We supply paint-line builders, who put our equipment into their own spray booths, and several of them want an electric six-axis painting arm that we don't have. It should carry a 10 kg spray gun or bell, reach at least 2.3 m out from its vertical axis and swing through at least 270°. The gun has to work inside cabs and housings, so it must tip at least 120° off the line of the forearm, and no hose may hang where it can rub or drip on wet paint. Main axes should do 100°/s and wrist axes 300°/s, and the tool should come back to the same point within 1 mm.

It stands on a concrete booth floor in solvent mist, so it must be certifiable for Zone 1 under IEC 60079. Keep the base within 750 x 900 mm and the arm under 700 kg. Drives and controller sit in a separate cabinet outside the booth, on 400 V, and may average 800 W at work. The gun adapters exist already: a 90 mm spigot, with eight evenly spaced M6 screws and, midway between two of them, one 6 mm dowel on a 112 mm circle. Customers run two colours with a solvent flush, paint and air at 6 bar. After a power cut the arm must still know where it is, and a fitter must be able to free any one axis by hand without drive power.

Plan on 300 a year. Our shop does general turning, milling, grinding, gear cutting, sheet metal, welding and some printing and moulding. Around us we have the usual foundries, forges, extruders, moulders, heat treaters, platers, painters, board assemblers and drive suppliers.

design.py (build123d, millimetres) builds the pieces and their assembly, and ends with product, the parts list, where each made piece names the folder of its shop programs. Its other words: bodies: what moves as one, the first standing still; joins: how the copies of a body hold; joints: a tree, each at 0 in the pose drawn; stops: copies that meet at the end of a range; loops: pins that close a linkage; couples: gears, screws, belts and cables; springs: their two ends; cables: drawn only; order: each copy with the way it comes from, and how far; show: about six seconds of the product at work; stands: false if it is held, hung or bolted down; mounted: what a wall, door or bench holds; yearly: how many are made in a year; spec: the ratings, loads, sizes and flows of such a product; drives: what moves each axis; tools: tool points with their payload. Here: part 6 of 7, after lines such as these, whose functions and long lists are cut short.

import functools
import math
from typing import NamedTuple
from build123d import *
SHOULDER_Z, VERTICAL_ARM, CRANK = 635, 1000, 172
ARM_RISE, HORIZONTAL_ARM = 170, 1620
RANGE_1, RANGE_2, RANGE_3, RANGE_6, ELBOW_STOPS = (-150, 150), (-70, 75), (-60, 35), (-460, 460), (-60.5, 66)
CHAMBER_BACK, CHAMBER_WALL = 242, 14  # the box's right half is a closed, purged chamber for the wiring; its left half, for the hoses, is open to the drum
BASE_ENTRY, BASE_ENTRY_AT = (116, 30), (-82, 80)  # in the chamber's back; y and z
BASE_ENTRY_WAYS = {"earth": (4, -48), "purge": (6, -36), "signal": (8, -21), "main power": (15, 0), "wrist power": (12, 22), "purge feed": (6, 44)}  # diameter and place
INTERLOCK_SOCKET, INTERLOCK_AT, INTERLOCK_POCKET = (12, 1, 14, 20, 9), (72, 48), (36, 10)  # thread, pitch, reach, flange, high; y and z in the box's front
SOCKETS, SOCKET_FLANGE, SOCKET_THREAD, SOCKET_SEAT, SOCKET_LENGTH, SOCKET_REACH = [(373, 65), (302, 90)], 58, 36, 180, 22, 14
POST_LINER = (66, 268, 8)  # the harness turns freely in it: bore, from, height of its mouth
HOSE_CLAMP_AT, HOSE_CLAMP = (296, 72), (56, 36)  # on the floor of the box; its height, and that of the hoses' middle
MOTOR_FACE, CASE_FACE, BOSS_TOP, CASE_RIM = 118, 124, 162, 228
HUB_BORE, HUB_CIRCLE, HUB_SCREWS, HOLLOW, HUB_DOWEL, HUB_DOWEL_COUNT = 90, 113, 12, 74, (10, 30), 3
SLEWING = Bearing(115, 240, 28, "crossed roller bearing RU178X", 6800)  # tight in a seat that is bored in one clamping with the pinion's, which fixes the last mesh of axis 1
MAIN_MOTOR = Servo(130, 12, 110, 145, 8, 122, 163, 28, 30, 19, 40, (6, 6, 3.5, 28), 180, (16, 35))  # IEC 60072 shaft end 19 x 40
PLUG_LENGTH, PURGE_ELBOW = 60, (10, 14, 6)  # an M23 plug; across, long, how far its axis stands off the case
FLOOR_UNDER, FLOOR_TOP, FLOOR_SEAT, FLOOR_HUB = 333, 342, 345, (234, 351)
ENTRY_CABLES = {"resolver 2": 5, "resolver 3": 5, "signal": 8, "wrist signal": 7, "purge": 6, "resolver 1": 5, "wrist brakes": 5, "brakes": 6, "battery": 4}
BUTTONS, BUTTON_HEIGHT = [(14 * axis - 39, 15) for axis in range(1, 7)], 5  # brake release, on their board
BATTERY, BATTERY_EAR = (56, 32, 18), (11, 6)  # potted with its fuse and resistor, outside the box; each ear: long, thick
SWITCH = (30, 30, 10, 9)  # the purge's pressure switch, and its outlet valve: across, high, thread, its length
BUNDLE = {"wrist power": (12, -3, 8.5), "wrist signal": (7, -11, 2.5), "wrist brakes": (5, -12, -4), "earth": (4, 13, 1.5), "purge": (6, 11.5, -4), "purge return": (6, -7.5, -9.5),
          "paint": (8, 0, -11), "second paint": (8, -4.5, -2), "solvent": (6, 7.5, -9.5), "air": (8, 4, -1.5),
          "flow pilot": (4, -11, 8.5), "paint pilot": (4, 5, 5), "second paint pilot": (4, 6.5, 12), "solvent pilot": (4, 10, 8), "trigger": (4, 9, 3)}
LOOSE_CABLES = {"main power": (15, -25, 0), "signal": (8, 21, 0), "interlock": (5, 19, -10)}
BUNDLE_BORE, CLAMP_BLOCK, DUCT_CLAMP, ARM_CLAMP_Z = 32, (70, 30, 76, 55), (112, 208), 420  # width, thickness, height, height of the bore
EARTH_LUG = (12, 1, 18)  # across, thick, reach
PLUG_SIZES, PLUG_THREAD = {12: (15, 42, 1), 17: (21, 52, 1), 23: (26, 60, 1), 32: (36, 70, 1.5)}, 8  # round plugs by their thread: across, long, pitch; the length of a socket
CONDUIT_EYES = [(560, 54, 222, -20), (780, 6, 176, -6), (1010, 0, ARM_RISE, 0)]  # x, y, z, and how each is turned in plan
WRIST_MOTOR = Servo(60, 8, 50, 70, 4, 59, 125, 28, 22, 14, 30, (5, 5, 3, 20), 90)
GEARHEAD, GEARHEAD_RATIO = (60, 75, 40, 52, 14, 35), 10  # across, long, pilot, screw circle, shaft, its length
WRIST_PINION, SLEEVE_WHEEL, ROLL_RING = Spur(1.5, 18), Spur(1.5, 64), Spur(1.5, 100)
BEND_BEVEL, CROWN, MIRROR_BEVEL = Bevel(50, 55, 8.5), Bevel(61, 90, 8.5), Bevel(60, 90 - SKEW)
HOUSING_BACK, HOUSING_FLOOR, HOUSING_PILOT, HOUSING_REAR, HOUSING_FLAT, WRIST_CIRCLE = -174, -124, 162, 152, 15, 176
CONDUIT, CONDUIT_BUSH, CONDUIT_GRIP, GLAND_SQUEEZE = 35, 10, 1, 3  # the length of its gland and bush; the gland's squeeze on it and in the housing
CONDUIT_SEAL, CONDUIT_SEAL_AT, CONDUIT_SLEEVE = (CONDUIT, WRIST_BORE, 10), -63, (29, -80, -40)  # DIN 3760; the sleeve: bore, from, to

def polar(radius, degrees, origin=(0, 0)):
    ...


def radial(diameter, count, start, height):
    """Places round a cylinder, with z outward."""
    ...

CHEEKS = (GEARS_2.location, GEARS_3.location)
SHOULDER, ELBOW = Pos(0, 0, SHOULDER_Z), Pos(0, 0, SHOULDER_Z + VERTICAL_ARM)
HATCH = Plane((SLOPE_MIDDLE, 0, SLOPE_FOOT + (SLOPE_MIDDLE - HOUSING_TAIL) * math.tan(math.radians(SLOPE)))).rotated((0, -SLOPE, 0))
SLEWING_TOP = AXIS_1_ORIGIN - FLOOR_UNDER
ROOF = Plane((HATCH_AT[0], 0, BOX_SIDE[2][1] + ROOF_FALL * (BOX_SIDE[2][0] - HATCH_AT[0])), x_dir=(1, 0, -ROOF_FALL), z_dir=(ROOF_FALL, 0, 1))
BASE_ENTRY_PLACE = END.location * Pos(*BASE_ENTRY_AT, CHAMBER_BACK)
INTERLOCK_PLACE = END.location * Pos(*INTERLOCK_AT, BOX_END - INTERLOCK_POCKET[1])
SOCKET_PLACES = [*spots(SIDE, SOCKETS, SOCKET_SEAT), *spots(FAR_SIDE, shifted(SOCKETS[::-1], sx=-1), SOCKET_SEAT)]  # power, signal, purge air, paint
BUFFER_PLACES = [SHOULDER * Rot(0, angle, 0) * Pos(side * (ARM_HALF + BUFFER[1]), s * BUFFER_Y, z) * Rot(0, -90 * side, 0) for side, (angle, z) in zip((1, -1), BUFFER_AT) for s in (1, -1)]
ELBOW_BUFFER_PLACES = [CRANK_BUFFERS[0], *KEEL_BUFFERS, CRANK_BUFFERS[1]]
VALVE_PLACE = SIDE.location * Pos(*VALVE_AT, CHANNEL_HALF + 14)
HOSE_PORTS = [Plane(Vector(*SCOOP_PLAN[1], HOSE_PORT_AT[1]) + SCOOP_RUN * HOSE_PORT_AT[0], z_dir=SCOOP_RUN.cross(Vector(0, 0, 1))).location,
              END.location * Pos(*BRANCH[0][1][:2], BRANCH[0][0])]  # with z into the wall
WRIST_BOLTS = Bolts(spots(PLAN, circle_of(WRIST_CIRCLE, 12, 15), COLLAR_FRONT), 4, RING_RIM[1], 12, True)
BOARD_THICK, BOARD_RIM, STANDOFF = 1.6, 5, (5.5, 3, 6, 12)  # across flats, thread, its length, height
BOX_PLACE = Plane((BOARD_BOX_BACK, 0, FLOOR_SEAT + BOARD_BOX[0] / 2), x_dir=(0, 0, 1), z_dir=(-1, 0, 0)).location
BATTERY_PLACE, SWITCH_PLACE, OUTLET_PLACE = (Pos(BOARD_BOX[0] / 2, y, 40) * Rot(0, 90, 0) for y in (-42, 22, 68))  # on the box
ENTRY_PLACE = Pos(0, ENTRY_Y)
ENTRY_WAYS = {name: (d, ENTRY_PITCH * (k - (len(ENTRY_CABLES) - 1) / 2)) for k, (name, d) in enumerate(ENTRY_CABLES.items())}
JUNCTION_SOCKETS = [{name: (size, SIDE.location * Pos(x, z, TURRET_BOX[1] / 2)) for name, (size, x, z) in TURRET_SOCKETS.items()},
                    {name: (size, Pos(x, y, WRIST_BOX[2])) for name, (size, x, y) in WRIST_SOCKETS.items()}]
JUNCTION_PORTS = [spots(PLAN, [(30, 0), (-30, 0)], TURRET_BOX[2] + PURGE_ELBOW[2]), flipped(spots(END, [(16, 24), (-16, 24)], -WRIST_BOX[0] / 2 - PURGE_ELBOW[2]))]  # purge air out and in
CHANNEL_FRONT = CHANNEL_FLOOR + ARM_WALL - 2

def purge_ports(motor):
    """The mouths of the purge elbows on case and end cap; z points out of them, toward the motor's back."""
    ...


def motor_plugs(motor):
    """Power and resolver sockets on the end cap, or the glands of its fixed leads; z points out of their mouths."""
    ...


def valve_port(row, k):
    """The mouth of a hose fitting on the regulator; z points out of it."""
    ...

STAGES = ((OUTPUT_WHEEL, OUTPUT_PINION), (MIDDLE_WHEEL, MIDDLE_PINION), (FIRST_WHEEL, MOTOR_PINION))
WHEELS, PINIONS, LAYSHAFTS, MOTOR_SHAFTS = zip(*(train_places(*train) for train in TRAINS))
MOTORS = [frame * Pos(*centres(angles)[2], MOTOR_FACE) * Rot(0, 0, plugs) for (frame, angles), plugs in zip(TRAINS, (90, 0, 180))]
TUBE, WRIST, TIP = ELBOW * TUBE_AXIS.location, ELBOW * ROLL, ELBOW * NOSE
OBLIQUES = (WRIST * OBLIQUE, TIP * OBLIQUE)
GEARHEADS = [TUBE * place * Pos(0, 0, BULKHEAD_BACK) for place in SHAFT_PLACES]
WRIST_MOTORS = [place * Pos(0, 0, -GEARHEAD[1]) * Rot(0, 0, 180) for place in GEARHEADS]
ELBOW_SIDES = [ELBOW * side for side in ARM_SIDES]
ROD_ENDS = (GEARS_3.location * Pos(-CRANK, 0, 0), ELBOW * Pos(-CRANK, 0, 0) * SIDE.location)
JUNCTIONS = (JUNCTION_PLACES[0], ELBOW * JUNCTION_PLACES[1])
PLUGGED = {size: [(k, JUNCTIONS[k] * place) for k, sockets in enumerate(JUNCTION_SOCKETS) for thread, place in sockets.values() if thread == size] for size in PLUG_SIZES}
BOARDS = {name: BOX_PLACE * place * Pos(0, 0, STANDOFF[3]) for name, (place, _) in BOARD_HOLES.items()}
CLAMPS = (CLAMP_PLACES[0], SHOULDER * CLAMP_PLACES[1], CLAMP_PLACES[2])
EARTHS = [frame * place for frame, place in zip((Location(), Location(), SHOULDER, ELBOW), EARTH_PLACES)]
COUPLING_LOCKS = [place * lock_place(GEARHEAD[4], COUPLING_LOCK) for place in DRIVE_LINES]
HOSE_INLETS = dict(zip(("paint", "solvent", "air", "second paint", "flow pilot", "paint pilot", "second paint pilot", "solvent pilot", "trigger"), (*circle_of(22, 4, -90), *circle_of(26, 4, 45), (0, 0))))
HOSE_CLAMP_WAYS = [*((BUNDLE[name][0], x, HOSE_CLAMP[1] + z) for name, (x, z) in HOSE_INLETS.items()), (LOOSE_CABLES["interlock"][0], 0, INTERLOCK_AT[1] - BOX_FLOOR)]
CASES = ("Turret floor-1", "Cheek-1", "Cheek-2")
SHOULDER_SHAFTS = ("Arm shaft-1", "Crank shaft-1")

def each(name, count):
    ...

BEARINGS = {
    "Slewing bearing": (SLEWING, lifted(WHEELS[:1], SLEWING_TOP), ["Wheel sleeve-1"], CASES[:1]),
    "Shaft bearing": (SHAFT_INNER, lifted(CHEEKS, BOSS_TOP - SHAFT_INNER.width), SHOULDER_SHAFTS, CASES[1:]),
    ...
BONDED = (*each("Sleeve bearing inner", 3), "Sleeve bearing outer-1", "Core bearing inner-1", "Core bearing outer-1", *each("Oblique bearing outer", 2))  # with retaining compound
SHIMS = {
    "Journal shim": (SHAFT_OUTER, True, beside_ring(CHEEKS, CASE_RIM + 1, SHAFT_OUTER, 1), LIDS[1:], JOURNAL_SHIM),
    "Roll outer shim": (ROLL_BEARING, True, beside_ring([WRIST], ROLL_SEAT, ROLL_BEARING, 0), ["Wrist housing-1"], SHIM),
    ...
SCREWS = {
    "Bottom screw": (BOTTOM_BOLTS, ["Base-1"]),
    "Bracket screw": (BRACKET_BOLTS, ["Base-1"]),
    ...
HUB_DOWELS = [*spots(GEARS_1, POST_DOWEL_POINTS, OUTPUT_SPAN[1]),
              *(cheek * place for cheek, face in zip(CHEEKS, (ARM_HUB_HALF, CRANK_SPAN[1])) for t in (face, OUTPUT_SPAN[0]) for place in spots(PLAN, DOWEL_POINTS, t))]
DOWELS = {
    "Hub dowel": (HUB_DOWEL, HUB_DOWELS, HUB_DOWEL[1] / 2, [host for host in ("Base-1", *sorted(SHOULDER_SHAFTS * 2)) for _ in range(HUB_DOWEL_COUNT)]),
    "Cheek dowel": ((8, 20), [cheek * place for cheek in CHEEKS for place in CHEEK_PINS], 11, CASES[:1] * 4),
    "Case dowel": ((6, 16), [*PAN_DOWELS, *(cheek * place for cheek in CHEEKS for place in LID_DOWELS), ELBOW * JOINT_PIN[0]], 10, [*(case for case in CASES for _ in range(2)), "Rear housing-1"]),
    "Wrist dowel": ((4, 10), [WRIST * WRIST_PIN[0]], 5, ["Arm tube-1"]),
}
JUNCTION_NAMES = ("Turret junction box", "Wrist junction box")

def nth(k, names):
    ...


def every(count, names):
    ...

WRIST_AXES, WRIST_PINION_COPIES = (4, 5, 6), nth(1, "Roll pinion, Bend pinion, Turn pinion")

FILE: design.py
OUTPUT_WHEELS = ["Fixed wheel-1", *each("Output wheel", 2)]
bodies = {
    "base": nth(1, "Base, Bottom plate, Base bracket, Hose clamp, Base cable entry, Post liner, Earth lug, Fixed wheel, Wheel sleeve, Stop pin, Power socket, Signal socket, Interlock socket, "
                   "Purge air inlet, Paint inlet") + every(2, "Hatch gasket, Hatch lid") + every(4, "Levelling screw, Levelling washer, Levelling nut"),
    "turret": nth(1, "Turret floor, Gear pan, Pinion cup, Index pin, Post seal, Left cover, Right cover, Front cover, Rear cover, Short pillar, Well deck, Spring anchor, Spring pin, "
                     "Deck front, Board box, Board box lid, Cable entry, Backup battery, Measurement board, Brake board, Turret junction box, Pressure switch, Purge outlet valve, Harness clamp, Window grommet")
    + ["Earth lug-2", *every(6, "Grease plug, Button boot")]
    + every(2, "Cheek, Gear lid, Shaft seal, Journal seal, Lifting eye, Long pillar, Stop block") + every(3, "Main stator, Main brake, Main resolver, Motor pinion bearing") + each("Buffer", 4) + each("Standoff", 8),
    "lower arm": nth(1, "Lower arm, Arm shaft, Outer journal, Arm front cover, Arm grommet, Balance spring, Paint regulator, Output wheel") + nth(2, "Spring pin, Harness clamp")
    + ["Earth lug-3"] + every(2, "Arm side cover, Elbow pin, Elbow cap, Elbow shield, Elbow shim") + each("Elbow buffer", 4),
    "crank": nth(1, "Crank, Crank shaft, Crank pin, Rod circlip") + nth(2, "Outer journal, Output wheel"),
    "rod": ["Rod tube-1", *each("Rod eye", 2)],
    "upper arm": nth(1, "Rear housing, Hood, Keel clamp, Wrist junction box, Conduit grommet, Conduit gland, Hose grommet, Arm tube, Bulkhead, Tail pin, Wrist housing, Bearing ring, Roll seal") + ["Rod circlip-2"]
    + ["Earth lug-4", "Grease plug-7", *each("Needle bearing", 6)] + every(3, "Pinion seal, Wrist stator, Wrist brake, Wrist resolver, Gearhead case"),
    "first shell": nth(1, "First shell, Roll track, Ring gear, Mirror gear, Oblique seal"),
    "middle shell": nth(1, "Middle shell, Crown ring, Carrier ring") + every(2, "Retaining ring, Carrier O-ring"),
    "third shell": nth(1, "Third shell, Nose ring, Nose seal") + nth(2, "Mirror gear, Oblique seal"),
    "flange": nth(1, "Tool flange, Nose track, Flange gear, Conduit bush, Conduit seal, Conduit sleeve"),
    "bend sleeve": ["Bend sleeve-1"],
    "turn sleeve": nth(1, "Turn sleeve, Turn wheel"),
    "idler 1": ["Idler-1"],
    "idler 2": ["Idler-2"],
}
joins = [["Pinion cup-1", "Gear pan-1", "press"], ["Post seal-1", "Gear pan-1", "press"], ["Crank pin-1", "Crank-1", "press"], ["Wheel sleeve-1", "Fixed wheel-1", "press"],
         ["Post liner-1", "Base-1", "press"], ["Arm grommet-1", "Lower arm-1", "snap"], ["Window grommet-1", "Cheek-1", "snap"], ["Cable entry-1", "Board box-1", "snap"],
         ["Base cable entry-1", "Base-1", "snap"], ["Stop pin-1", "Fixed wheel-1", "press"],
         ["Keel clamp-1", "Rear housing-1", "press"], ["Hose grommet-1", "Rear housing-1", "snap"], ["Conduit grommet-1", "Arm tube-1", "snap"],
         ["Conduit gland-1", "Wrist housing-1", "press"], ["Conduit bush-1", "Flange gear-1", "press"], ["Conduit seal-1", "Tool flange-1", "press"]]
joins += [[boot, "Board box lid-1", "snap"] for boot in each("Button boot", len(BUTTONS))]
joins += [[needle, "Wrist housing-1", "press"] for needle in (*each("Needle bearing", 6), *each("Pinion seal", 3))]
joins += [[*nth(1, pair), "press"] for pair in ("Roll seal, Bearing ring", "Roll track, First shell", "Nose seal, Nose ring", "Nose track, Tool flange")]
for k in (1, 2, 3):
    bodies[f"pinion {k}"] = nth(k, "Output pinion, Middle wheel, Middle key")
    bodies[f"layshaft {k}"] = nth(k, "Layshaft, First wheel, First key")
    bodies[f"rotor {k}"] = nth(k, "Main rotor, Motor pinion")
    bodies[f"drive shaft {k + 3}"] = [*nth(k, "Gearhead output, Coupling, Coupling set screw, Drive shaft, Pinion circlip"), WRIST_PINION_COPIES[k - 1]]
    bodies[f"rotor {k + 3}"] = nth(k, "Wrist rotor, Gearhead input")
    joins += [[*nth(k, pair), "press"] for pair in ("Middle wheel, Output pinion", "First wheel, Layshaft", "Motor pinion, Main rotor", "Drive shaft, Coupling")]
    joins.append([*nth(k, "Gearhead input, Wrist rotor"), "press"])  # the gearhead's own clamp hub grips the motor's shaft
    joins += [[f"Motor pinion bearing-{k}", CASES[k - 1], "press"], [f"Pinion circlip-{k}", WRIST_PINION_COPIES[k - 1], "snap"]]
for k in (1, 2):
    joins += [[*nth(k, pair), "press"] for pair in ("Shaft seal, Cheek", "Journal seal, Gear lid", "Elbow cap, Elbow pin")]
    joins.append([f"Oblique seal-{k}", BEARINGS["Oblique bearing"][2][k - 1], "press"])
    joins += [[f"Rod eye-{k}", "Rod tube-1", "weld"], [f"Rod circlip-{k}", BEARINGS["Rod bearing"][2][k - 1], "snap"], [f"Retaining ring-{k}", BEARINGS["Oblique bearing"][3][k - 1], "snap"]]


def goes_with(copy, host, join=None):
    next(copies for copies in bodies.values() if host in copies).append(copy)
    if join:
        joins.append([copy, host, join])

for name, (kind, _, shafts, housings) in BEARINGS.items():
    for ring, hosts, tight in (("inner", shafts, kind.shaft > 0), ("outer", housings, kind.seat < 0)):
        for copy, host in zip(each(f"{name} {ring}", len(hosts)), hosts):
            goes_with(copy, host, "press" if tight else "glue" if copy in BONDED else None)
for name, (bolts, hosts) in SCREWS.items():
    for k, copy in enumerate(each(name, len(bolts.places))):
        goes_with(copy, hosts[k * len(hosts) // len(bolts.places)])
BOX_PLUGS = [[f"M{size} plug-{n}" for size, some in PLUGGED.items() for n, (at_box, _) in enumerate(some, 1) if at_box == k] for k in (0, 1)]
for name, copies in zip(JUNCTION_NAMES, BOX_PLUGS):
    for copy in copies:
        goes_with(copy, f"{name}-1")
for name, (_, _, _, hosts, *_) in SHIMS.items():
    for copy, host in zip(each(name, len(hosts)), hosts):
        goes_with(copy, host)
for name, (_, _, _, hosts) in DOWELS.items():
    for copy, host in zip(each(name, len(hosts)), hosts):
        goes_with(copy, host, "press")


def way(place, sign=1):
    return [round(sign * v, 6) + 0.0 for v in Plane(place).z_dir]


def hinge(name, on, moves, place, limits=None, sign=1):
    return {"name": name, "type": "hinge", "on": on, "moves": moves, "at": [round(v, 4) for v in place.position], "axis": way(place, sign), **({"range": list(limits)} if limits else {})}


def mesh(follows, drive, ratio, *between, **more):
    return {"follows": follows, "drive": drive, "ratio": ratio, "between": list(between), **more}


joints = [
    hinge("axis 1", "base", "turret", WHEELS[0] * Pos(0, 0, SLEWING_TOP + SLEWING.width / 2), RANGE_1, -1),
    hinge("axis 2", "turret", "lower arm", WHEELS[1], RANGE_2),
    hinge("axis 3", "turret", "crank", WHEELS[2], RANGE_3),
    hinge("elbow", "lower arm", "upper arm", ELBOW_SIDES[0], ELBOW_STOPS),
    hinge("rod", "crank", "rod", ROD_ENDS[0]),
    hinge("axis 4", "upper arm", "first shell", WRIST),
    hinge("axis 5", "first shell", "middle shell", OBLIQUES[0]),
    hinge("second oblique", "middle shell", "third shell", OBLIQUES[1], sign=-1),
    hinge("axis 6", "third shell", "flange", TIP, RANGE_6, -1),
    hinge("bend sleeve", "first shell", "bend sleeve", WRIST),
    hinge("turn sleeve", "first shell", "turn sleeve", WRIST),
    hinge("idler 1", "first shell", "idler 1", OBLIQUES[0]),
    hinge("idler 2", "third shell", "idler 2", OBLIQUES[1], sign=-1),
]
SLEEVE_RATIO = SLEEVE_WHEEL.teeth / WRIST_PINION.teeth
# The wrist is a differential: drive shafts 5 and 6 also turn by -64/18 of axis 4. Their couples give only the sleeves' share
couples = [
    mesh("second oblique", "axis 5", -1, "Mirror gear-2", "Mirror gear-1"),
    mesh("bend sleeve", "axis 5", CROWN.teeth / BEND_BEVEL.teeth, "Bend sleeve-1", "Crown ring-1"),
    mesh("idler 2", "axis 6", 1, "Idler-2", "Flange gear-1"),
    mesh("idler 1", "idler 2", 1, "Idler-1", "Idler-2"),
    mesh("turn sleeve", "idler 1", 1, "Turn sleeve-1", "Idler-1"),
    mesh("drive shaft 4", "axis 4", ROLL_RING.teeth / WRIST_PINION.teeth, "Roll pinion-1", "Ring gear-1"),
    mesh("drive shaft 5", "bend sleeve", -SLEEVE_RATIO, "Bend pinion-1", "Bend sleeve-1"),
    mesh("drive shaft 6", "turn sleeve", -SLEEVE_RATIO, "Turn pinion-1", "Turn wheel-1"),
]
for k in (1, 2, 3):
    shafts = [f"axis {k}", f"pinion {k}", f"layshaft {k}", f"rotor {k}"]
    pairs = ([f"Output pinion-{k}", OUTPUT_WHEELS[k - 1]], nth(k, "Layshaft, Middle wheel"), nth(k, "Motor pinion, First wheel"))
    for stage, places in enumerate((PINIONS, LAYSHAFTS, MOTOR_SHAFTS)):
        wheel, pinion = STAGES[stage]
        joints.append(hinge(shafts[stage + 1], "turret", shafts[stage + 1], places[k - 1] * Pos(0, 0, BOSS_TOP)))
        couples.append(mesh(shafts[stage + 1], shafts[stage], -wheel.teeth / pinion.teeth, *pairs[stage]))
    joints += [hinge(f"drive shaft {k + 3}", "upper arm", f"drive shaft {k + 3}", GEARHEADS[k - 1]), hinge(f"rotor {k + 3}", "upper arm", f"rotor {k + 3}", WRIST_MOTORS[k - 1])]
    couples.append(mesh(f"rotor {k + 3}", f"drive shaft {k + 3}", GEARHEAD_RATIO, *nth(k, "Gearhead input, Gearhead output"), unit=True))

MAIN_RATIO, MAIN_TORQUE, WRIST_TORQUE = math.prod(wheel.teeth / pinion.teeth for wheel, pinion in STAGES), (7.2, 21.5), (1.27, 3.8)
WRIST_RATIOS = [GEARHEAD_RATIO * r for r in (ROLL_RING.teeth / WRIST_PINION.teeth, SLEEVE_RATIO * CROWN.teeth / BEND_BEVEL.teeth, SLEEVE_RATIO)]


def drive(axis, motor, torque, ratio, efficiency, speed, **more):
    rated, peak = (math.floor(t * ratio * efficiency) for t in torque)
    return {"joint": f"axis {axis}", "by": motor, "rated": rated, "peak": peak, "speed": speed, "brake": True, **more}


# With 10 kg at full reach the rod hands the horizontal arm's moment, 590 N m, to axis 3. Axis 2 is left with 910 N m, and with its spring 605.
# Between upright and 75 degrees the spring pulls 2950 to 5190 N, and its wire's stress swings by 240 MPa.
# The gear rooms and the wrist are filled with semi-fluid grease through their plugs; lids, pan, hubs, motor flanges, bearing ring, nose ring and tool flange are bedded in flange sealant.
drives = [drive(k, nth(k, "Main stator, Main rotor"), MAIN_TORQUE, MAIN_RATIO, 0.93, 112) for k in (1, 2, 3)]
drives += [drive(k + 3, nth(k, "Wrist stator, Wrist rotor"), WRIST_TORQUE, WRIST_RATIOS[k - 1], efficiency, speed, **({"with": "axis 4"} if k > 1 else {}))
           for k, efficiency, speed in ((1, 0.9, 465), (2, 0.85, 350), (3, 0.82, 535))]


# ---- Order of assembly ----
UP, DOWN, AHEAD, BEHIND, LEFT, RIGHT = [0, 0, 1], [0, 0, -1], [1, 0, 0], [-1, 0, 0], [0, 1, 0], [0, -1, 0]


def put(copies, side=None, travel=None):
    copies = [copies] if isinstance(copies, str) else list(copies)
    return [{"put": copies, **({"from": side} if side else {}), **({"travel": travel} if travel else {})}]


def put_along(copies, *moves):
    """Each move is a direction and a length, from the place outward."""
    return [{"put": [copies] if isinstance(copies, str) else list(copies), "path": [[v * length for v in side] for side, length in moves]}]


def group(name, *steps):
    return [{"group": name, "steps": [step for some in steps for step in some]}]


def bearing(name, k, side, travel=40):
    return put(nth(k, f"{name} inner, {name} outer"), side, travel)


def screwed(name, share=None, more=5):
    """The screws of a set, or of its so-manyth share, each along its axis."""
    bolts, hosts = SCREWS[name]
    ways = {}
    for k, (copy, place) in enumerate(zip(each(name, len(bolts.places)), bolts.places)):
        if share in (None, k * len(hosts) // len(bolts.places) + 1):
            ways.setdefault(tuple(way(place)), []).append(copy)
    return [step for side, copies in ways.items() for step in put(copies, list(side), bolts.length + more)]


def gear_groups(k):
    """The roller bearings come apart: their inner rings are pressed onto the shafts on the bench, and later slide into the rollers."""
    out, back, across = way(WHEELS[k - 1]), way(WHEELS[k - 1], -1), lambda place: way(place * Rot(0, 90, 0))
    return (group(f"layshaft {k}", put(f"Layshaft-{k}"), put(f"First key-{k}", across(LAYSHAFTS[k - 1]), 10), put(f"First wheel-{k}", back, 55),
                  put(f"Layshaft bearing inner-{k}", back, 20), put(f"Layshaft bearing inner-{k + 3}", out, 20))
            + group(f"pinion {k}", put(f"Output pinion-{k}"), put(f"Middle key-{k}", across(PINIONS[k - 1]), 10), put(f"Middle wheel-{k}", out, 45),
                    put(f"Pinion bearing inner-{k}", back, 20), put(f"Pinion end bearing inner-{k}", out, 20))
            + group(f"motor {k}", put(nth(k, "Main stator, Main rotor, Main brake, Main resolver")), put(f"Motor pinion-{k}", out, 40)))


def inner_bearings(k):
    out = way(WHEELS[k - 1])
    return put(f"Pinion bearing outer-{k}", out, 90) + put(f"Layshaft bearing outer-{k}", out, 90) + put(f"Motor pinion bearing-{k}", way(WHEELS[k - 1], -1), 50)


def end_bearings(k):
    back = way(WHEELS[k - 1], -1)
    return put(f"Pinion end bearing outer-{k}", back, 40) + put(f"Layshaft bearing outer-{k + 3}", back, 40)


def gears(k):
    out = way(WHEELS[k - 1])
    return put(f"@layshaft {k}", out, 100) + put("@fixed wheel" if k == 1 else OUTPUT_WHEELS[k - 1], out, 80) + put(f"@pinion {k}", out, 100) + put(each("Case dowel", 6)[2 * k - 2: 2 * k], out, 20)


def motor(k):
    return put(f"@motor {k}", way(WHEELS[k - 1], -1), 100) + screwed("Motor screw", k)


def cheek_groups(k):
    """A motor can also be changed in the built turret: drawn 77 inward, it is free, and leaves by the rear."""
    out, back = way(CHEEKS[k - 1]), way(CHEEKS[k - 1], -1)
    return (group(f"cheek {k}", put(f"Cheek-{k}"), put(f"Shaft seal-{k}", back, 25), inner_bearings(k + 1), motor(k + 1), put(f"Lifting eye-{k}", UP, 35),
                  put("Window grommet-1", out, 20) if k == 1 else [])
            + group(f"lid {k}", put(f"Gear lid-{k}"), put(f"Journal seal-{k}", out, 20), put(f"Journal shim-{k}", back, 25), end_bearings(k + 1)))


def hub_dowels(joint):
    return each("Hub dowel", len(HUB_DOWELS))[HUB_DOWEL_COUNT * (joint - 1): HUB_DOWEL_COUNT * joint]


def shoulder(k, bolts):
    """Each ball bearing is pressed on by its inner ring; cheek and lid slide over the outer ones."""
    out, back = way(CHEEKS[k - 1]), way(CHEEKS[k - 1], -1)
    return (group(f"shaft {k}", put(SHOULDER_SHAFTS[k - 1]), bearing("Shaft bearing", k, back, 85), put(hub_dowels(2 * k), back, 25), put(hub_dowels(2 * k + 1), out, 35))
            + put(f"@shaft {k}", out, 160) + gears(k + 1) + put(f"Outer journal-{k}", out, 65) + screwed(bolts) + bearing("Journal bearing", k, out)
            + put(f"@lid {k}", out, 45) + screwed("Lid screw", k) + put(each("Grease plug", 6)[2 * k: 2 * k + 2], out, 15))


def earth(k):
    return put(f"Earth lug-{k}", way(EARTHS[k - 1]), 20) + screwed("Earth screw", k)


def wrist_drive(k):
    return group(f"wrist drive {k}", put(nth(k, "Gearhead case, Gearhead input, Gearhead output")), put(nth(k, "Wrist stator, Wrist rotor, Wrist brake, Wrist resolver"), BEHIND, 35),
                 screwed("Wrist motor screw", k), put(f"Coupling-{k}", AHEAD, 30), put(f"Coupling set screw-{k}", way(COUPLING_LOCKS[k - 1]), 10))


def end_shell(k, name, ring):
    """An end shell of the wrist with the gears of its oblique joint."""
    out, back = way(OBLIQUES[k - 1]), way(OBLIQUES[k - 1], -1)
    return (group(f"carrier {k}", put(ring), bearing("Oblique bearing", k, out, 20), put(f"Retaining ring-{k}", out, 10), put(f"Carrier O-ring-{k}", out, 10))
            + group(f"idler {k}", put(f"Idler-{k}"), put(f"Idler inner shim-{k}", back, 30), bearing("Sleeve bearing", k + 1, back, 25))
            + group(f"mirror gear {k}", put(f"Mirror gear-{k}"), put(f"Idler outer shim-{k}", back, 15))
            + group(f"end shell {k}", put(name), put(f"Oblique seal-{k}", out, 30), put(f"Oblique shim-{2 * k - 1}", out, 15), put(f"@carrier {k}", out, 30),
                    put(f"Oblique shim-{2 * k}", out, 10), put(f"@idler {k}", out, 20), put(f"@mirror gear {k}", out, 40), screwed("Mirror gear screw", k)))


order = [
    *put("Base-1"), *put("Base bracket-1", BEHIND, 30), *screwed("Bracket screw"), *put(hub_dowels(1), UP, 60), *put("Post liner-1", UP, 70),
    *put(nth(1, "Power socket, Signal socket"), RIGHT, 30), *put(nth(1, "Purge air inlet, Paint inlet"), LEFT, 30), *put("Interlock socket-1", AHEAD, 30), *earth(1),
    *put_along("Base cable entry-1", (BEHIND, 70), (DOWN, 120)), *put("Hose clamp-1", UP, 160), *screwed("Clamp screw", 3, 80),
    *put(each("Levelling washer", 4), UP, 20), *put(each("Levelling nut", 4), UP, 20), *put(each("Levelling screw", 4), UP, 85),
    *gear_groups(1), *gear_groups(2), *gear_groups(3),
    *group("pan", put("Gear pan-1"), put("Post seal-1", UP, 20), put("Pinion cup-1", UP, 50), end_bearings(1), put("Index pin-1", DOWN, 20)),
    *group("fixed wheel", put("Fixed wheel-1"), put("Wheel sleeve-1", UP, 35), put("Stop pin-1", UP, 35)),
    *group("turret", put("Turret floor-1"), bearing("Slewing bearing", 1, DOWN, 100), screwed("Slewing screw"), put(each("Stop block", 2), DOWN, 100), screwed("Stop block screw"),
           inner_bearings(1), gears(1), put("@pan", DOWN, 25), screwed("Pan screw"), put(each("Grease plug", 2), DOWN, 15)),
    *put("@turret", UP, 130), *screwed("Post screw"),
    *put("Turret junction box-1", UP, 30), *screwed("Junction screw", 1), *earth(2), *put("Harness clamp-1", UP, 30), *screwed("Clamp screw", 1, 60), *put(each("Cheek dowel", 4), UP, 20),
    *cheek_groups(1), *cheek_groups(2),
    *put("@cheek 1", UP, 220), *screwed("Cheek screw", 1), *put("@cheek 2", UP, 520), *screwed("Cheek screw", 2),
    *put("Well deck-1", UP, 450), *screwed("Rear deck screw"), *screwed("Middle deck screw"), *screwed("Rail screw"),
    *motor(1), *put("Deck front-1", UP, 30), *screwed("Deck front screw"), *(step for k, place in enumerate(BUFFER_PLACES, 1) for step in put(f"Buffer-{k}", way(place), 20)),
    *group("crank", put("Crank-1"), put("Crank pin-1", LEFT, 55)),
    *group("spring", put("Spring anchor-1"), put("Balance spring-1", LEFT, 30), put("Spring pin-1", LEFT, 70)),
    *group("lower arm", put("Lower arm-1"), put("Arm grommet-1", UP, 25), bearing("Third bearing", 1, RIGHT), put("Paint regulator-1", RIGHT, 90), screwed("Valve screw"),
           put_along("@spring", (DOWN, 52), (AHEAD, 45), (RIGHT, 14), (DOWN, 850)), put("Spring pin-2", LEFT, 90),
           put("Harness clamp-2", AHEAD, 160), screwed("Clamp screw", 2), earth(3), *(put(f"Elbow buffer-{k}", way(place), 15) for k, place in enumerate(ELBOW_BUFFER_PLACES, 1))),
    *put("@lower arm", UP, 420), *put_along("@crank", (UP, 30), (BEHIND, 210), (UP, 225)),
    *shoulder(1, "Arm bolt"), *shoulder(2, "Crank bolt"),
    # The spring goes in slack, with its turnbuckle let out; once the anchor is fast, that is drawn up from behind and locked
    *put_along(each("Anchor screw", 4)[:2], (UP, 130), (AHEAD, 260)), *put_along(each("Anchor screw", 4)[2:], (UP, 130), (BEHIND, 260)),
    *group("rod", put("Rod tube-1"), put("Rod eye-1", DOWN, 25), put("Rod eye-2", UP, 25), bearing("Rod bearing", 1, RIGHT), bearing("Rod bearing", 2, RIGHT),
           put("Tail pin-1", RIGHT, 80), put("Rod circlip-2", LEFT, 55)),
    *put("@rod", LEFT, 35), *put("Rod circlip-1", LEFT, 15),
    *wrist_drive(1), *wrist_drive(2), *wrist_drive(3),
    *group("bulkhead", put("Bulkhead-1"), *(put(f"@wrist drive {k}", BEHIND, 75) for k in (1, 2, 3)), screwed("Gearhead screw"), put(each("Drive shaft", 3), AHEAD, 25)),
    *group("tube", put("Arm tube-1"), put("@bulkhead", BEHIND, 1000), screwed("Bulkhead screw"), put("Wrist dowel-1", AHEAD, 15), put("Conduit grommet-1", BEHIND, 15)),
    *group("upper arm", put("Rear housing-1"), bearing("Elbow bearing", 1, RIGHT), bearing("Elbow bearing", 2, LEFT),
           put_along("Wrist junction box-1", (UP, 60), (AHEAD, 440)), screwed("Junction screw", 2),
           put("Elbow shield-1", RIGHT, 10), put("Elbow shield-2", LEFT, 10), put("Elbow shim-1", RIGHT, 10), put("Elbow shim-2", LEFT, 10),
           earth(4), put("Keel clamp-1", UP, 30), put("Hose grommet-1", way(HOSE_PORTS[0], -1), 15), put("Case dowel-7", AHEAD, 20), put("@tube", AHEAD, 220), screwed("Tube screw", more=90)),
    *put("@upper arm", UP, 120), *put("Elbow pin-1", RIGHT, 60), *put("Elbow pin-2", LEFT, 60), *screwed("Elbow screw"), *screwed("Tail screw"),
    *put("Elbow cap-1", RIGHT, 15), *put("Elbow cap-2", LEFT, 15),
    *end_shell(1, "First shell-1", "Crown ring-1"), *end_shell(2, "Third shell-1", "Carrier ring-1"),
    *group("turn sleeve", put("Turn sleeve-1"), put("Core shim-1", BEHIND, 75)),
    *group("sleeves", put("Bend sleeve-1"), bearing("Sleeve bearing", 1, BEHIND, 50), bearing("Core bearing", 1, AHEAD), put("@turn sleeve", AHEAD, 85), put("Turn wheel-1", BEHIND, 15),
           screwed("Turn wheel screw")),
    *group("bearing ring", put("Bearing ring-1"), put("Roll seal-1", AHEAD, 15)),
    *group("flange gear", put("Flange gear-1"), put("Conduit bush-1", AHEAD, 15), put("Flange inner shim-1", AHEAD, 15), bearing("Flange bearing", 1, AHEAD, 20)),
    *group("nose ring", put("Nose ring-1"), put("Nose seal-1", AHEAD, 15)),
    *group("flange", put("Tool flange-1"), put("Nose track-1", BEHIND, 20), put("Conduit seal-1", AHEAD, 25)),
    *group("wrist housing", put("Wrist housing-1"), put(each("Needle bearing", 6)[:3], BEHIND, 55), put(each("Needle bearing", 6)[3:], BEHIND, 30), put(WRIST_PINION_COPIES, AHEAD, 140),
           put(each("Pinion circlip", 3), BEHIND, 50), put(each("Pinion seal", 3), BEHIND, 45), put("Conduit gland-1", BEHIND, 55), put("Grease plug-7", DOWN, 15),
           put("Roll outer shim-1", AHEAD, 10)),
    # The pinions are still open at the front, and are turned there until their hexagons enter
    *put("@wrist housing", AHEAD, 115), *screwed("Collar screw"),
    *group("wrist", put("Middle shell-1"), put("@end shell 1", way(OBLIQUES[0], -1), 60), screwed("Band screw", 1), put("@end shell 2", way(OBLIQUES[1], -1), 60), screwed("Band screw", 2),
           put("Flange outer shim-2", AHEAD, 15), put("@flange gear", AHEAD, 60), put("Flange outer shim-1", AHEAD, 10), put("@nose ring", AHEAD, 15), screwed("Nose screw"),
           put("@flange", AHEAD, 25), screwed("Flange screw"), put("Roll track-1", BEHIND, 20), put("@bearing ring", BEHIND, 25), put("Roll inner shim-1", BEHIND, 15),
           bearing("Roll bearing", 1, BEHIND, 15), put("@sleeves", BEHIND, 85), put("Ring gear-1", BEHIND, 60), screwed("Ring gear screw")),
    *put("@wrist", AHEAD, 60), *put("Conduit sleeve-1", AHEAD, 50),
    # Axis 4 is turned on from screw to screw, so that the driver passes the shells' narrow side
    *(step for k, place in enumerate(radial(WRIST_CIRCLE, 12, 15, 0), 1) for step in put_along(f"Bearing ring screw-{k}", (AHEAD, WRIST_BOLTS.length + 1), (way(WRIST * place), 20))),
    # The plugs of the wrist's junction box go in through the hatch, the rear row first
    *put_along(BOX_PLUGS[0], (RIGHT, PLUG_THREAD + 1), (BEHIND, 115), (LEFT, 150)),
    *put_along(BOX_PLUGS[1][1:4], (UP, PLUG_THREAD + 1), (AHEAD, 45), (UP, 180)), *put(BOX_PLUGS[1][:1] + BOX_PLUGS[1][4:], UP, 190),
    *put("Hood-1", way(HATCH.location), 30), *screwed("Hood screw"),
    *put("Arm side cover-1", RIGHT, 20), *put("Arm side cover-2", LEFT, 20), *screwed("Side cover screw"), *put("Arm front cover-1", AHEAD, 20), *screwed("Front cover screw"),
    *group("board box", put("Board box-1"), put("Cable entry-1", AHEAD, 15), put(nth(1, "Pressure switch, Purge outlet valve"), UP, 15), put(each("Standoff", 8), BEHIND, 70),
           put(nth(1, "Measurement board, Brake board"), BEHIND, 60), screwed("Board screw"), put("Backup battery-1", UP, 15), screwed("Battery screw")),
    *put("@board box", BEHIND, 120), *screwed("Board box screw"), *group("box lid", put("Board box lid-1"), put(each("Button boot", len(BUTTONS)), BEHIND, 55)),
    *put("@box lid", BEHIND, 60), *screwed("Box lid screw"),
    *put("Front cover-1", AHEAD, 60), *put("Rear cover-1", BEHIND, 60), *screwed("End cover screw"),
    *put(["Short pillar-1", *each("Long pillar", 2)], LEFT, 15), *put("Left cover-1", LEFT, 280), *put("Right cover-1", RIGHT, 220), *screwed("Cover screw"),
    *put("Bottom plate-1", DOWN, 30), *screwed("Bottom screw"),
    *put(each("Hatch gasket", 2), way(ROOF.location), 15), *put(each("Hatch lid", 2), way(ROOF.location), 15), *screwed("Hatch screw"),
]


# ---- Cables and hoses ----
def on(body, *points):
    return [[body, [round(v, 1) for v in point]] for point in points]


def bent(body, radius, *corners):
    """A way that runs straight from corner to corner, and round each on this radius."""
    corners = [Vector(corner) for corner in corners]
    points = corners[:1]
    for before, corner, after in zip(corners, corners[1:], corners[2:]):
        back, ahead = (before - corner).normalized(), (after - corner).normalized()
        half = math.radians(back.get_angle(ahead)) / 2
        reach, cut = radius / math.tan(half), radius / math.sin(half) - radius
        points += [corner + back * reach, corner + (back + ahead).normalized() * cut, corner + ahead * reach]
    steps = [(a, b - a, math.ceil((b - a).length / radius - 0.25)) for a, b in zip(points, [*points[1:], corners[-1]])]
    return on(body, corners[0], *[a + run * (k / count) for a, run, count in steps for k in range(count)][1:], corners[-1])


def beside(middle, up, aside):
    """The way of one cable in a bundle, so far from the bundle's middle."""
    points, normal, way = [Vector(p) for _, p in middle], Vector(0, 0, 1), []
    for k, (body, _) in enumerate(middle):
        along = (points[min(k + 1, len(points) - 1)] - points[max(k - 1, 0)]).normalized()
        normal = (normal - along * normal.dot(along)).normalized()
        way += on(body, points[k] + normal * up + along.cross(normal) * aside)
    return way


def out_of(place, length=0):
    return (place * Pos(0, 0, length)).position


def leaving(body, place, *lengths):
    """Straight out of a socket or port."""
    return on(body, *(out_of(place, length) for length in (0, *lengths)))


def socket_back(k, aside=0, up=0):
    return out_of(SOCKET_PLACES[k] * Pos(aside, up), -SOCKET_REACH)


def base_entry(name, depth):
    """On a cable's line through the entry in the chamber's back, so far toward the chamber."""
    return out_of(BASE_ENTRY_PLACE * Pos(BASE_ENTRY_WAYS[name][1], 0), depth)


def from_chamber(name, radius, *corners):
    """Out of the chamber, and round to the harness's loop."""
    y = base_entry(name, 0).Y
    return (bent("base", radius, *corners, base_entry(name, CHAMBER_WALL + 2))
            + on("base", base_entry(name, -2), base_entry(name, -16), (190 + y / 5, 0.8 * y, BASE_DUCT_Z), (180 + y / 2, 0.3 * y + 15, BASE_DUCT_Z)))


def through_hose_clamp(x, z):
    return [out_of(CLAMPS[2] * Pos(x, s * CLAMP_BLOCK[1] / 2), z) for s in (-1, 1)]


def from_paint_inlet(name):
    aside, up = HOSE_INLETS[name]
    start, (mouth, end) = socket_back(3, aside, up), through_hose_clamp(aside, HOSE_CLAMP[1] + up)
    return bent("base", 45 - aside, start, (start.X, mouth.Y, mouth.Z), mouth) + on("base", end, end + (-50, 2, 1))


def main_plug(axis, k):
    return leaving("turret", MOTORS[axis - 1] * motor_plugs(MAIN_MOTOR)[k], PLUG_LENGTH / 2, PLUG_LENGTH - 10)


def box_plug(number, name, beyond=0):
    """The back of a plug on the turret's junction box (1) or the wrist's (2)."""
    size, place = JUNCTION_SOCKETS[number - 1][name]
    return out_of(JUNCTIONS[number - 1] * place, PLUG_SIZES[size][1] + beyond)


def purge_port(axis, k):
    """A motor's elbow: on its case (0), where the air goes in, or on its end cap (1)."""
    body, motor = ("turret", MAIN_MOTOR) if axis <= 3 else ("upper arm", WRIST_MOTOR)
    return leaving(body, (MOTORS + WRIST_MOTORS)[axis - 1] * purge_ports(motor)[k], 8)


def junction_port(number, k, beyond=0):
    return out_of(JUNCTIONS[number - 1] * JUNCTION_PORTS[number - 1][k], beyond)


def cable(d, finish, *parts):
    return {"d": d, "finish": finish, "through": [point for part in parts for point in part]}


def box_entry(name, depth):
    return out_of(BOX_PLACE * ENTRY_PLACE * Pos(ENTRY_WAYS[name][1], 0), depth)


def into_box(name, board=None, socket=None):
    """Through the box's cable entry; then in a bow under the lid to a socket on a board."""
    points = [box_entry(name, depth) for depth in (-14, -4, 12, 30)]
    if board:
        end = (BOARDS[board] * Pos(*socket, BOARD_THICK)).position
        start, stop = points[-1], Vector(points[-1].X, end.Y, end.Z)
        radius, across = min((stop - start).length / 2, 24), (stop - start).normalized()
        bow = lambda foot, side, angle: foot + across * side * (radius - polar(radius, angle)[0]) - Vector(polar(radius, angle)[1], 0, 0)
        points += [*(bow(start, 1, angle) for angle in (35, 70)), *(bow(stop, -1, angle) for angle in (70, 35, 0)), end]
    return on("turret", *points)


def aisle(name):
    return on("turret", *(box_entry(name, depth) for depth in (-160, -60)))


def round_motor_1(z):
    """Between the motor of axis 1 and the front cover, then back along the left cheek."""
    return on("turret", (300, -39, z), (323, -18, z), (324, 40, z), (324, 96, z), (300, 116, z), (250, 116, z), (210, 113, z))


def earth_end(k):
    """Into the barrel of an earth lug."""
    body = ("base", "turret", "lower arm", "upper arm")[k]
    return on(body, *((EARTHS[k] * Pos(EARTH_LUG[2] + out, 0, up)).position for out, up in ((13, 9), (0, 3))))


def switch_side(place, side):
    """Where a lead leaves the pressure switch or the outlet valve, to the left (1) or the right (-1)."""
    return out_of(BOX_PLACE * place * Pos(0, side * SWITCH[0] / 2), SWITCH[1] - 6)


def fitting(port, beyond=0):
    return out_of(SHOULDER * VALVE_PLACE * valve_port(*port), beyond)


def onto_wrist_box(name, radius, height, *corners):
    """Over the other plugs, and down into its own."""
    end = box_plug(2, name)
    return bent("upper arm", radius, *corners, (end.X, end.Y, height), end)


TOOL_Z = SHOULDER_Z + VERTICAL_ARM + ARM_RISE
DUCT_X, DUCT_Y, DUCT_Z, ARM_DUCT, BASE_DUCT_Z = *DUCT_CLAMP, FLOOR_SEAT + CLAMP_BLOCK[3], CHANNEL_FRONT + CLAMP_BLOCK[3], BASE_ENTRY_AT[1]
# From the chamber's entry and the hose clamp the harness lies in a loose loop and rises freely through the post: 1.3 m to the turret's clamp, so axis 1 twists it by 115 degrees a metre.
POST_WAY = (on("base", *((x, y, BASE_DUCT_Z) for x, y in ((70, 135), (-50, 155), (-145, 80), (-160, -40), (-110, -135))),
               (-35, -135, BASE_DUCT_Z), (-4, -70, 92), (0, -14, 150), *((0, 0, z) for z in (215, POST_LINER[1], 300))) + on("turret", (0, 0, 335)))
WINDOW_WAY = on("turret", (2, 24, 388), (34, 74, 402), (88, 106, 402), *((DUCT_X, DUCT_Y + dy, DUCT_Z) for dy in (-55, -25, 0, 25)), (DUCT_X, 262, 410))
SHOULDER_WAY = (on("turret", (100, 315, 470), (55, 340, 565), (10, 318, 626), (0, 262, 635))
                + on("lower arm", (0, 190, 635), (0, 110, 635), (1, 40, 635), (14, -2, 656), (36, -6, 720), (46, 0, 790), *((ARM_DUCT, 0, z) for z in (950, SHOULDER_Z + ARM_CLAMP_Z - 15, SHOULDER_Z + ARM_CLAMP_Z + 15, 1150))))
ELBOW_WAY = on("lower arm", (42, 0, 1330), (36, 0, 1410), (20, 0, 1530), (2, 0, 1630)) + on("upper arm", (0, 0, 1670), (0, 0, 1690), (0, 0, 1712))
SCOOP_WAY = on("upper arm", (14, 12, 1790), (70, 22, 1858), (135, 48, 1875), (163, 87, 1875), (200, 108, 1876), (270, 108, 1880))
CONDUIT_WAY = (on("upper arm", *(out_of(ELBOW * HOSE_PORTS[1], depth) for depth in (-20, 0, 20)), *((ELBOW * Pos(x, y, z)).position for x, y, z, _ in CONDUIT_EYES), (1225, 0, TOOL_Z), (1275, 0, TOOL_Z), (1305, 0, TOOL_Z))
               + on("first shell", (1365, 0, 1803)) + on("middle shell", (1425, 0, 1791), (1473, 0, 1785), (1515, 0, 1792)) + on("third shell", (1556, 0, 1803))
               + on("flange", out_of(TIP, CONDUIT_SLEEVE[2])))
DUCT, SIDE_ROOM, VALVE = len(POST_WAY), len(POST_WAY + WINDOW_WAY), len(POST_WAY + WINDOW_WAY + SHOULDER_WAY)
harness = {name: beside(POST_WAY + WINDOW_WAY + SHOULDER_WAY + ELBOW_WAY, up, aside) for name, (_, up, aside) in (BUNDLE | LOOSE_CABLES).items()}
POWER, SIGNAL, CONTROL, HOSE, PURGE, EARTH, SAFE = "orange rubber", "green rubber", "grey rubber", "white plastic", "blue plastic", "yellow rubber", "light blue rubber"

# Supply, from the cabinet through the sockets of the base; the cabinet fuses each rail:
#   motor power, 3 x 0 to 400 V from six servo drives: axes 1 to 3, 4.7 A and 14 A peak on 1 mm2; axes 4 to 6, 1.2 A and 3.6 A peak on 0.5 mm2
#   LIFT, 24 V 4 A through two monitored contactors in the stop chain: it feeds all six brakes through the brake board's diodes, so a stop cuts their current
#   HAND, 24 V 1.5 A, live only while the cabinet's key switch is at brake release: it feeds the brake board's six buttons, one for each axis
#   measurement, 24 V 0.5 A and the serial link to the measurement board
#   backup, 7.2 V from the battery unit on the board box, which goes on reading the resolvers while the cabinet is off. It is all that is live without purge air,
#     and is intrinsically safe: the fuse and the resistor that are potted with its cells give 0.33 A at most, and diodes keep the 24 V rail away from it
# Motors 1 to 3, LIFT and HAND: main power cable to the junction box under the left cover. From there the brake lead goes to the brake board and brings brakes 1 to 3 back;
#   one lead to each motor carries its power and its brake.
# Motors 4 to 6: wrist power cable to the junction box in the rear housing. Brakes 4 to 6: their own lead from the brake board to that box. One lead from each motor.
# Resolvers 1 to 3: one lead each to the measurement board. Resolvers 4 to 6: one lead each to the junction box, then the wrist signal cable to that board.
# The motors' thermal protectors lie in series, on two cores of the power cables, and open the cabinet's stop chain.
# Earth: a core in each motor's lead, and a wire of 6 mm2 from the power socket to a screw of its own on base, turret, vertical arm and rear housing.
# Purge air, 10 l/min, in one line through every enclosure that is live: inlet, the base's chamber, motors 4, 6 and 5, their junction box, the turret's junction box,
#   motors 1, 3 and 2, board box, outlet valve. The cabinet switches no rail on before five minutes of flow.
#   Its flow switch and the pressure switch are at the line's end, so a blocked or open hose anywhere trips them. They are on an intrinsically safe circuit, with a screened
#   light blue cable and a socket of its own that pass no board and no chamber, to a barrier in the cabinet's stop chain, which with the stop button drops the contactors.
# Two paints, solvent, air and five pilot tubes (flow, three valves, trigger): each from its own way of the coupling to its fitting on the regulator. The line is flushed through the gun.
# Paint, air and trigger: on from the regulator, out through the scoop, and inside one conduit from the branch to the gun.
cables = [
    cable(LOOSE_CABLES["main power"][0], POWER, from_chamber("main power", 50, socket_back(0, -7), (366, -82, 70)), harness["main power"][:DUCT],
          on("turret", (16, 46, 366), (58, 76, 376), (112, 88, 384), (146, 126, 388), (165, 180, 378), (170, 215, 371), box_plug(1, "main power"))),
    cable(BUNDLE["wrist power"][0], POWER, from_chamber("wrist power", 55, socket_back(0, 8), (381, -60, 70)), harness["wrist power"],
          onto_wrist_box("wrist power", 37, 1856, (-5, 6, 1750), (-4, 4, 1856))),
    cable(ENTRY_CABLES["signal"], SIGNAL, from_chamber("signal", 30, socket_back(1), (302, -103, 82)), harness["signal"][:DUCT], on("turret", (-8, -34, 372), (-34, -62, 388)), aisle("signal"),
          into_box("signal", "measure", (21, -38))),
    cable(ENTRY_CABLES["wrist signal"], SIGNAL, into_box("wrist signal", "measure", (-34, 38))[::-1], aisle("wrist signal")[::-1], on("turret", (-28, -48, 412), (-6, 25, 420)),
          harness["wrist signal"][DUCT + 1:], on("upper arm", (-15, -2, 1750)), onto_wrist_box("wrist signal", 26, 1846, (-19, 8, 1790), (-22, 20, 1846))),

    cable(ENTRY_CABLES["wrist brakes"], CONTROL, into_box("wrist brakes", "brake", (-39, 0))[::-1], aisle("wrist brakes")[::-1], on("turret", (-30, -50, 436), (-10, 28, 432)),
          harness["wrist brakes"][DUCT + 1:], onto_wrist_box("wrist brakes", 22, 1842, (-11, -10, 1750), (-14, -18, 1842))),
    cable(ENTRY_CABLES["brakes"], CONTROL, on("turret", box_plug(1, "brakes"), (152, 228, 412), (152, 194, 420), (130, 158, 426), (98, 130, 426), (62, 104, 426), (20, 82, 438), (-16, 30, 448),
                                              (-34, -50, 450)), aisle("brakes"), into_box("brakes", "brake", (-50, 0))),
    cable(8, POWER, on("turret", box_plug(1, "motor 1"), (212, 220, 372), (180, 180, 394), (152, 146, 404), (154, 112, 404), (182, 102, 394)), round_motor_1(384)[::-1],
          on("turret", (275, -39, 396)), main_plug(1, 0)[::-1]),
    cable(8, POWER, on("turret", box_plug(1, "motor 2"), (180, 218, 412), (152, 168, 422), (116, 130, 428), (76, 100, 436), (20, 70, 456), (-26, 24, 474), (-56, -14, 472), (-88, -29, 467),
                       (-120, -32, 466), (-152, -29, 467), (-184, -8, 472), (-200, 34, 477), (-205, 72, 480), (-204, 93, 470), (-201, 96, 449), (-198, 79, 435)), main_plug(2, 0)[::-1]),
    cable(8, POWER, on("turret", box_plug(1, "motor 3"), (215, 218, 412), (172, 168, 415), (132, 130, 424), (104, 98, 436), (60, 70, 452), (20, 30, 464), (10, -40, 460), (18, -86, 440),
                       (38, -86, 410)), main_plug(3, 0)[::-1]),
    cable(ENTRY_CABLES["resolver 1"], SIGNAL, main_plug(1, 1), on("turret", (270, -42, 400), (284, -46, 382)), round_motor_1(375), on("turret", (170, 84, 400), (130, 62, 450), (50, 58, 472), (0, 5, 446), (-28, -52, 428)),
          aisle("resolver 1"), into_box("resolver 1", "measure", (1, -38))),
    cable(ENTRY_CABLES["resolver 2"], SIGNAL, main_plug(2, 1), on("turret", (-197, 74, 396), (-197, 78, 376), (-197, 60, 364), (-197, 30, 364), (-194, -40, 364), (-198, -64, 368)),
          into_box("resolver 2", "measure", (-39, -38))),
    cable(ENTRY_CABLES["resolver 3"], SIGNAL, main_plug(3, 1), on("turret", (36, -84, 430), (8, -94, 414), (-26, -82, 390)), aisle("resolver 3"), into_box("resolver 3", "measure", (-19, -38))),
    cable(ENTRY_CABLES["battery"], CONTROL, on("turret", out_of(BOX_PLACE * BATTERY_PLACE * Pos(10, -BATTERY[0] / 2), BATTERY[2] - 6), (-258, -92, 505), (-254, -110, 490), (-232, -112, 476),
                                               (-204, -102, 470), (-198, -82, 468)), into_box("battery", "measure", (44, 24))),
    cable(LOOSE_CABLES["interlock"][0], SAFE, on("base", out_of(INTERLOCK_PLACE, -INTERLOCK_SOCKET[2]), *through_hose_clamp(*HOSE_CLAMP_WAYS[-1][1:]), (230, 72, 50), (140, 84, 84)),
          harness["interlock"][:DUCT], on("turret", (-22, -30, 380), (-60, -88, 420), (-130, -112, 440)),
          bent("turret", 18, (-200, -112, 440), (-272, -112, 440), (-272, -112, 489), (-270, -84, 519), switch_side(SWITCH_PLACE, -1))),
    cable(LOOSE_CABLES["interlock"][0], SAFE, on("turret", switch_side(SWITCH_PLACE, 1), switch_side(OUTLET_PLACE, -1))),
    cable(BUNDLE["earth"][0], EARTH, on("base", socket_back(0, 0, -12), (370, -140, 49), (346, -108, 45)), earth_end(0)),
    cable(BUNDLE["earth"][0], EARTH, earth_end(0)[::-1], from_chamber("earth", 18, (333, -100, 50), (325, -130, 58), (290, -130, 80)), harness["earth"][:SIDE_ROOM], on("turret", (92, 290, 392)), earth_end(1)),
    cable(BUNDLE["earth"][0], EARTH, earth_end(1)[::-1], on("turret", (88, 304, 405)), harness["earth"][SIDE_ROOM:VALVE], on("lower arm", (52, 20, 1178), (28, 34, 1192)), earth_end(2)),
    cable(BUNDLE["earth"][0], EARTH, earth_end(2)[::-1], on("lower arm", (27, 33, 1203), (46, 20, 1250)), harness["earth"][VALVE:], on("upper arm", (17, 10, 1738), (36, 22, 1744), (48, 38, 1728)), earth_end(3)),
    cable(CONDUIT, "black plastic", CONDUIT_WAY),
]
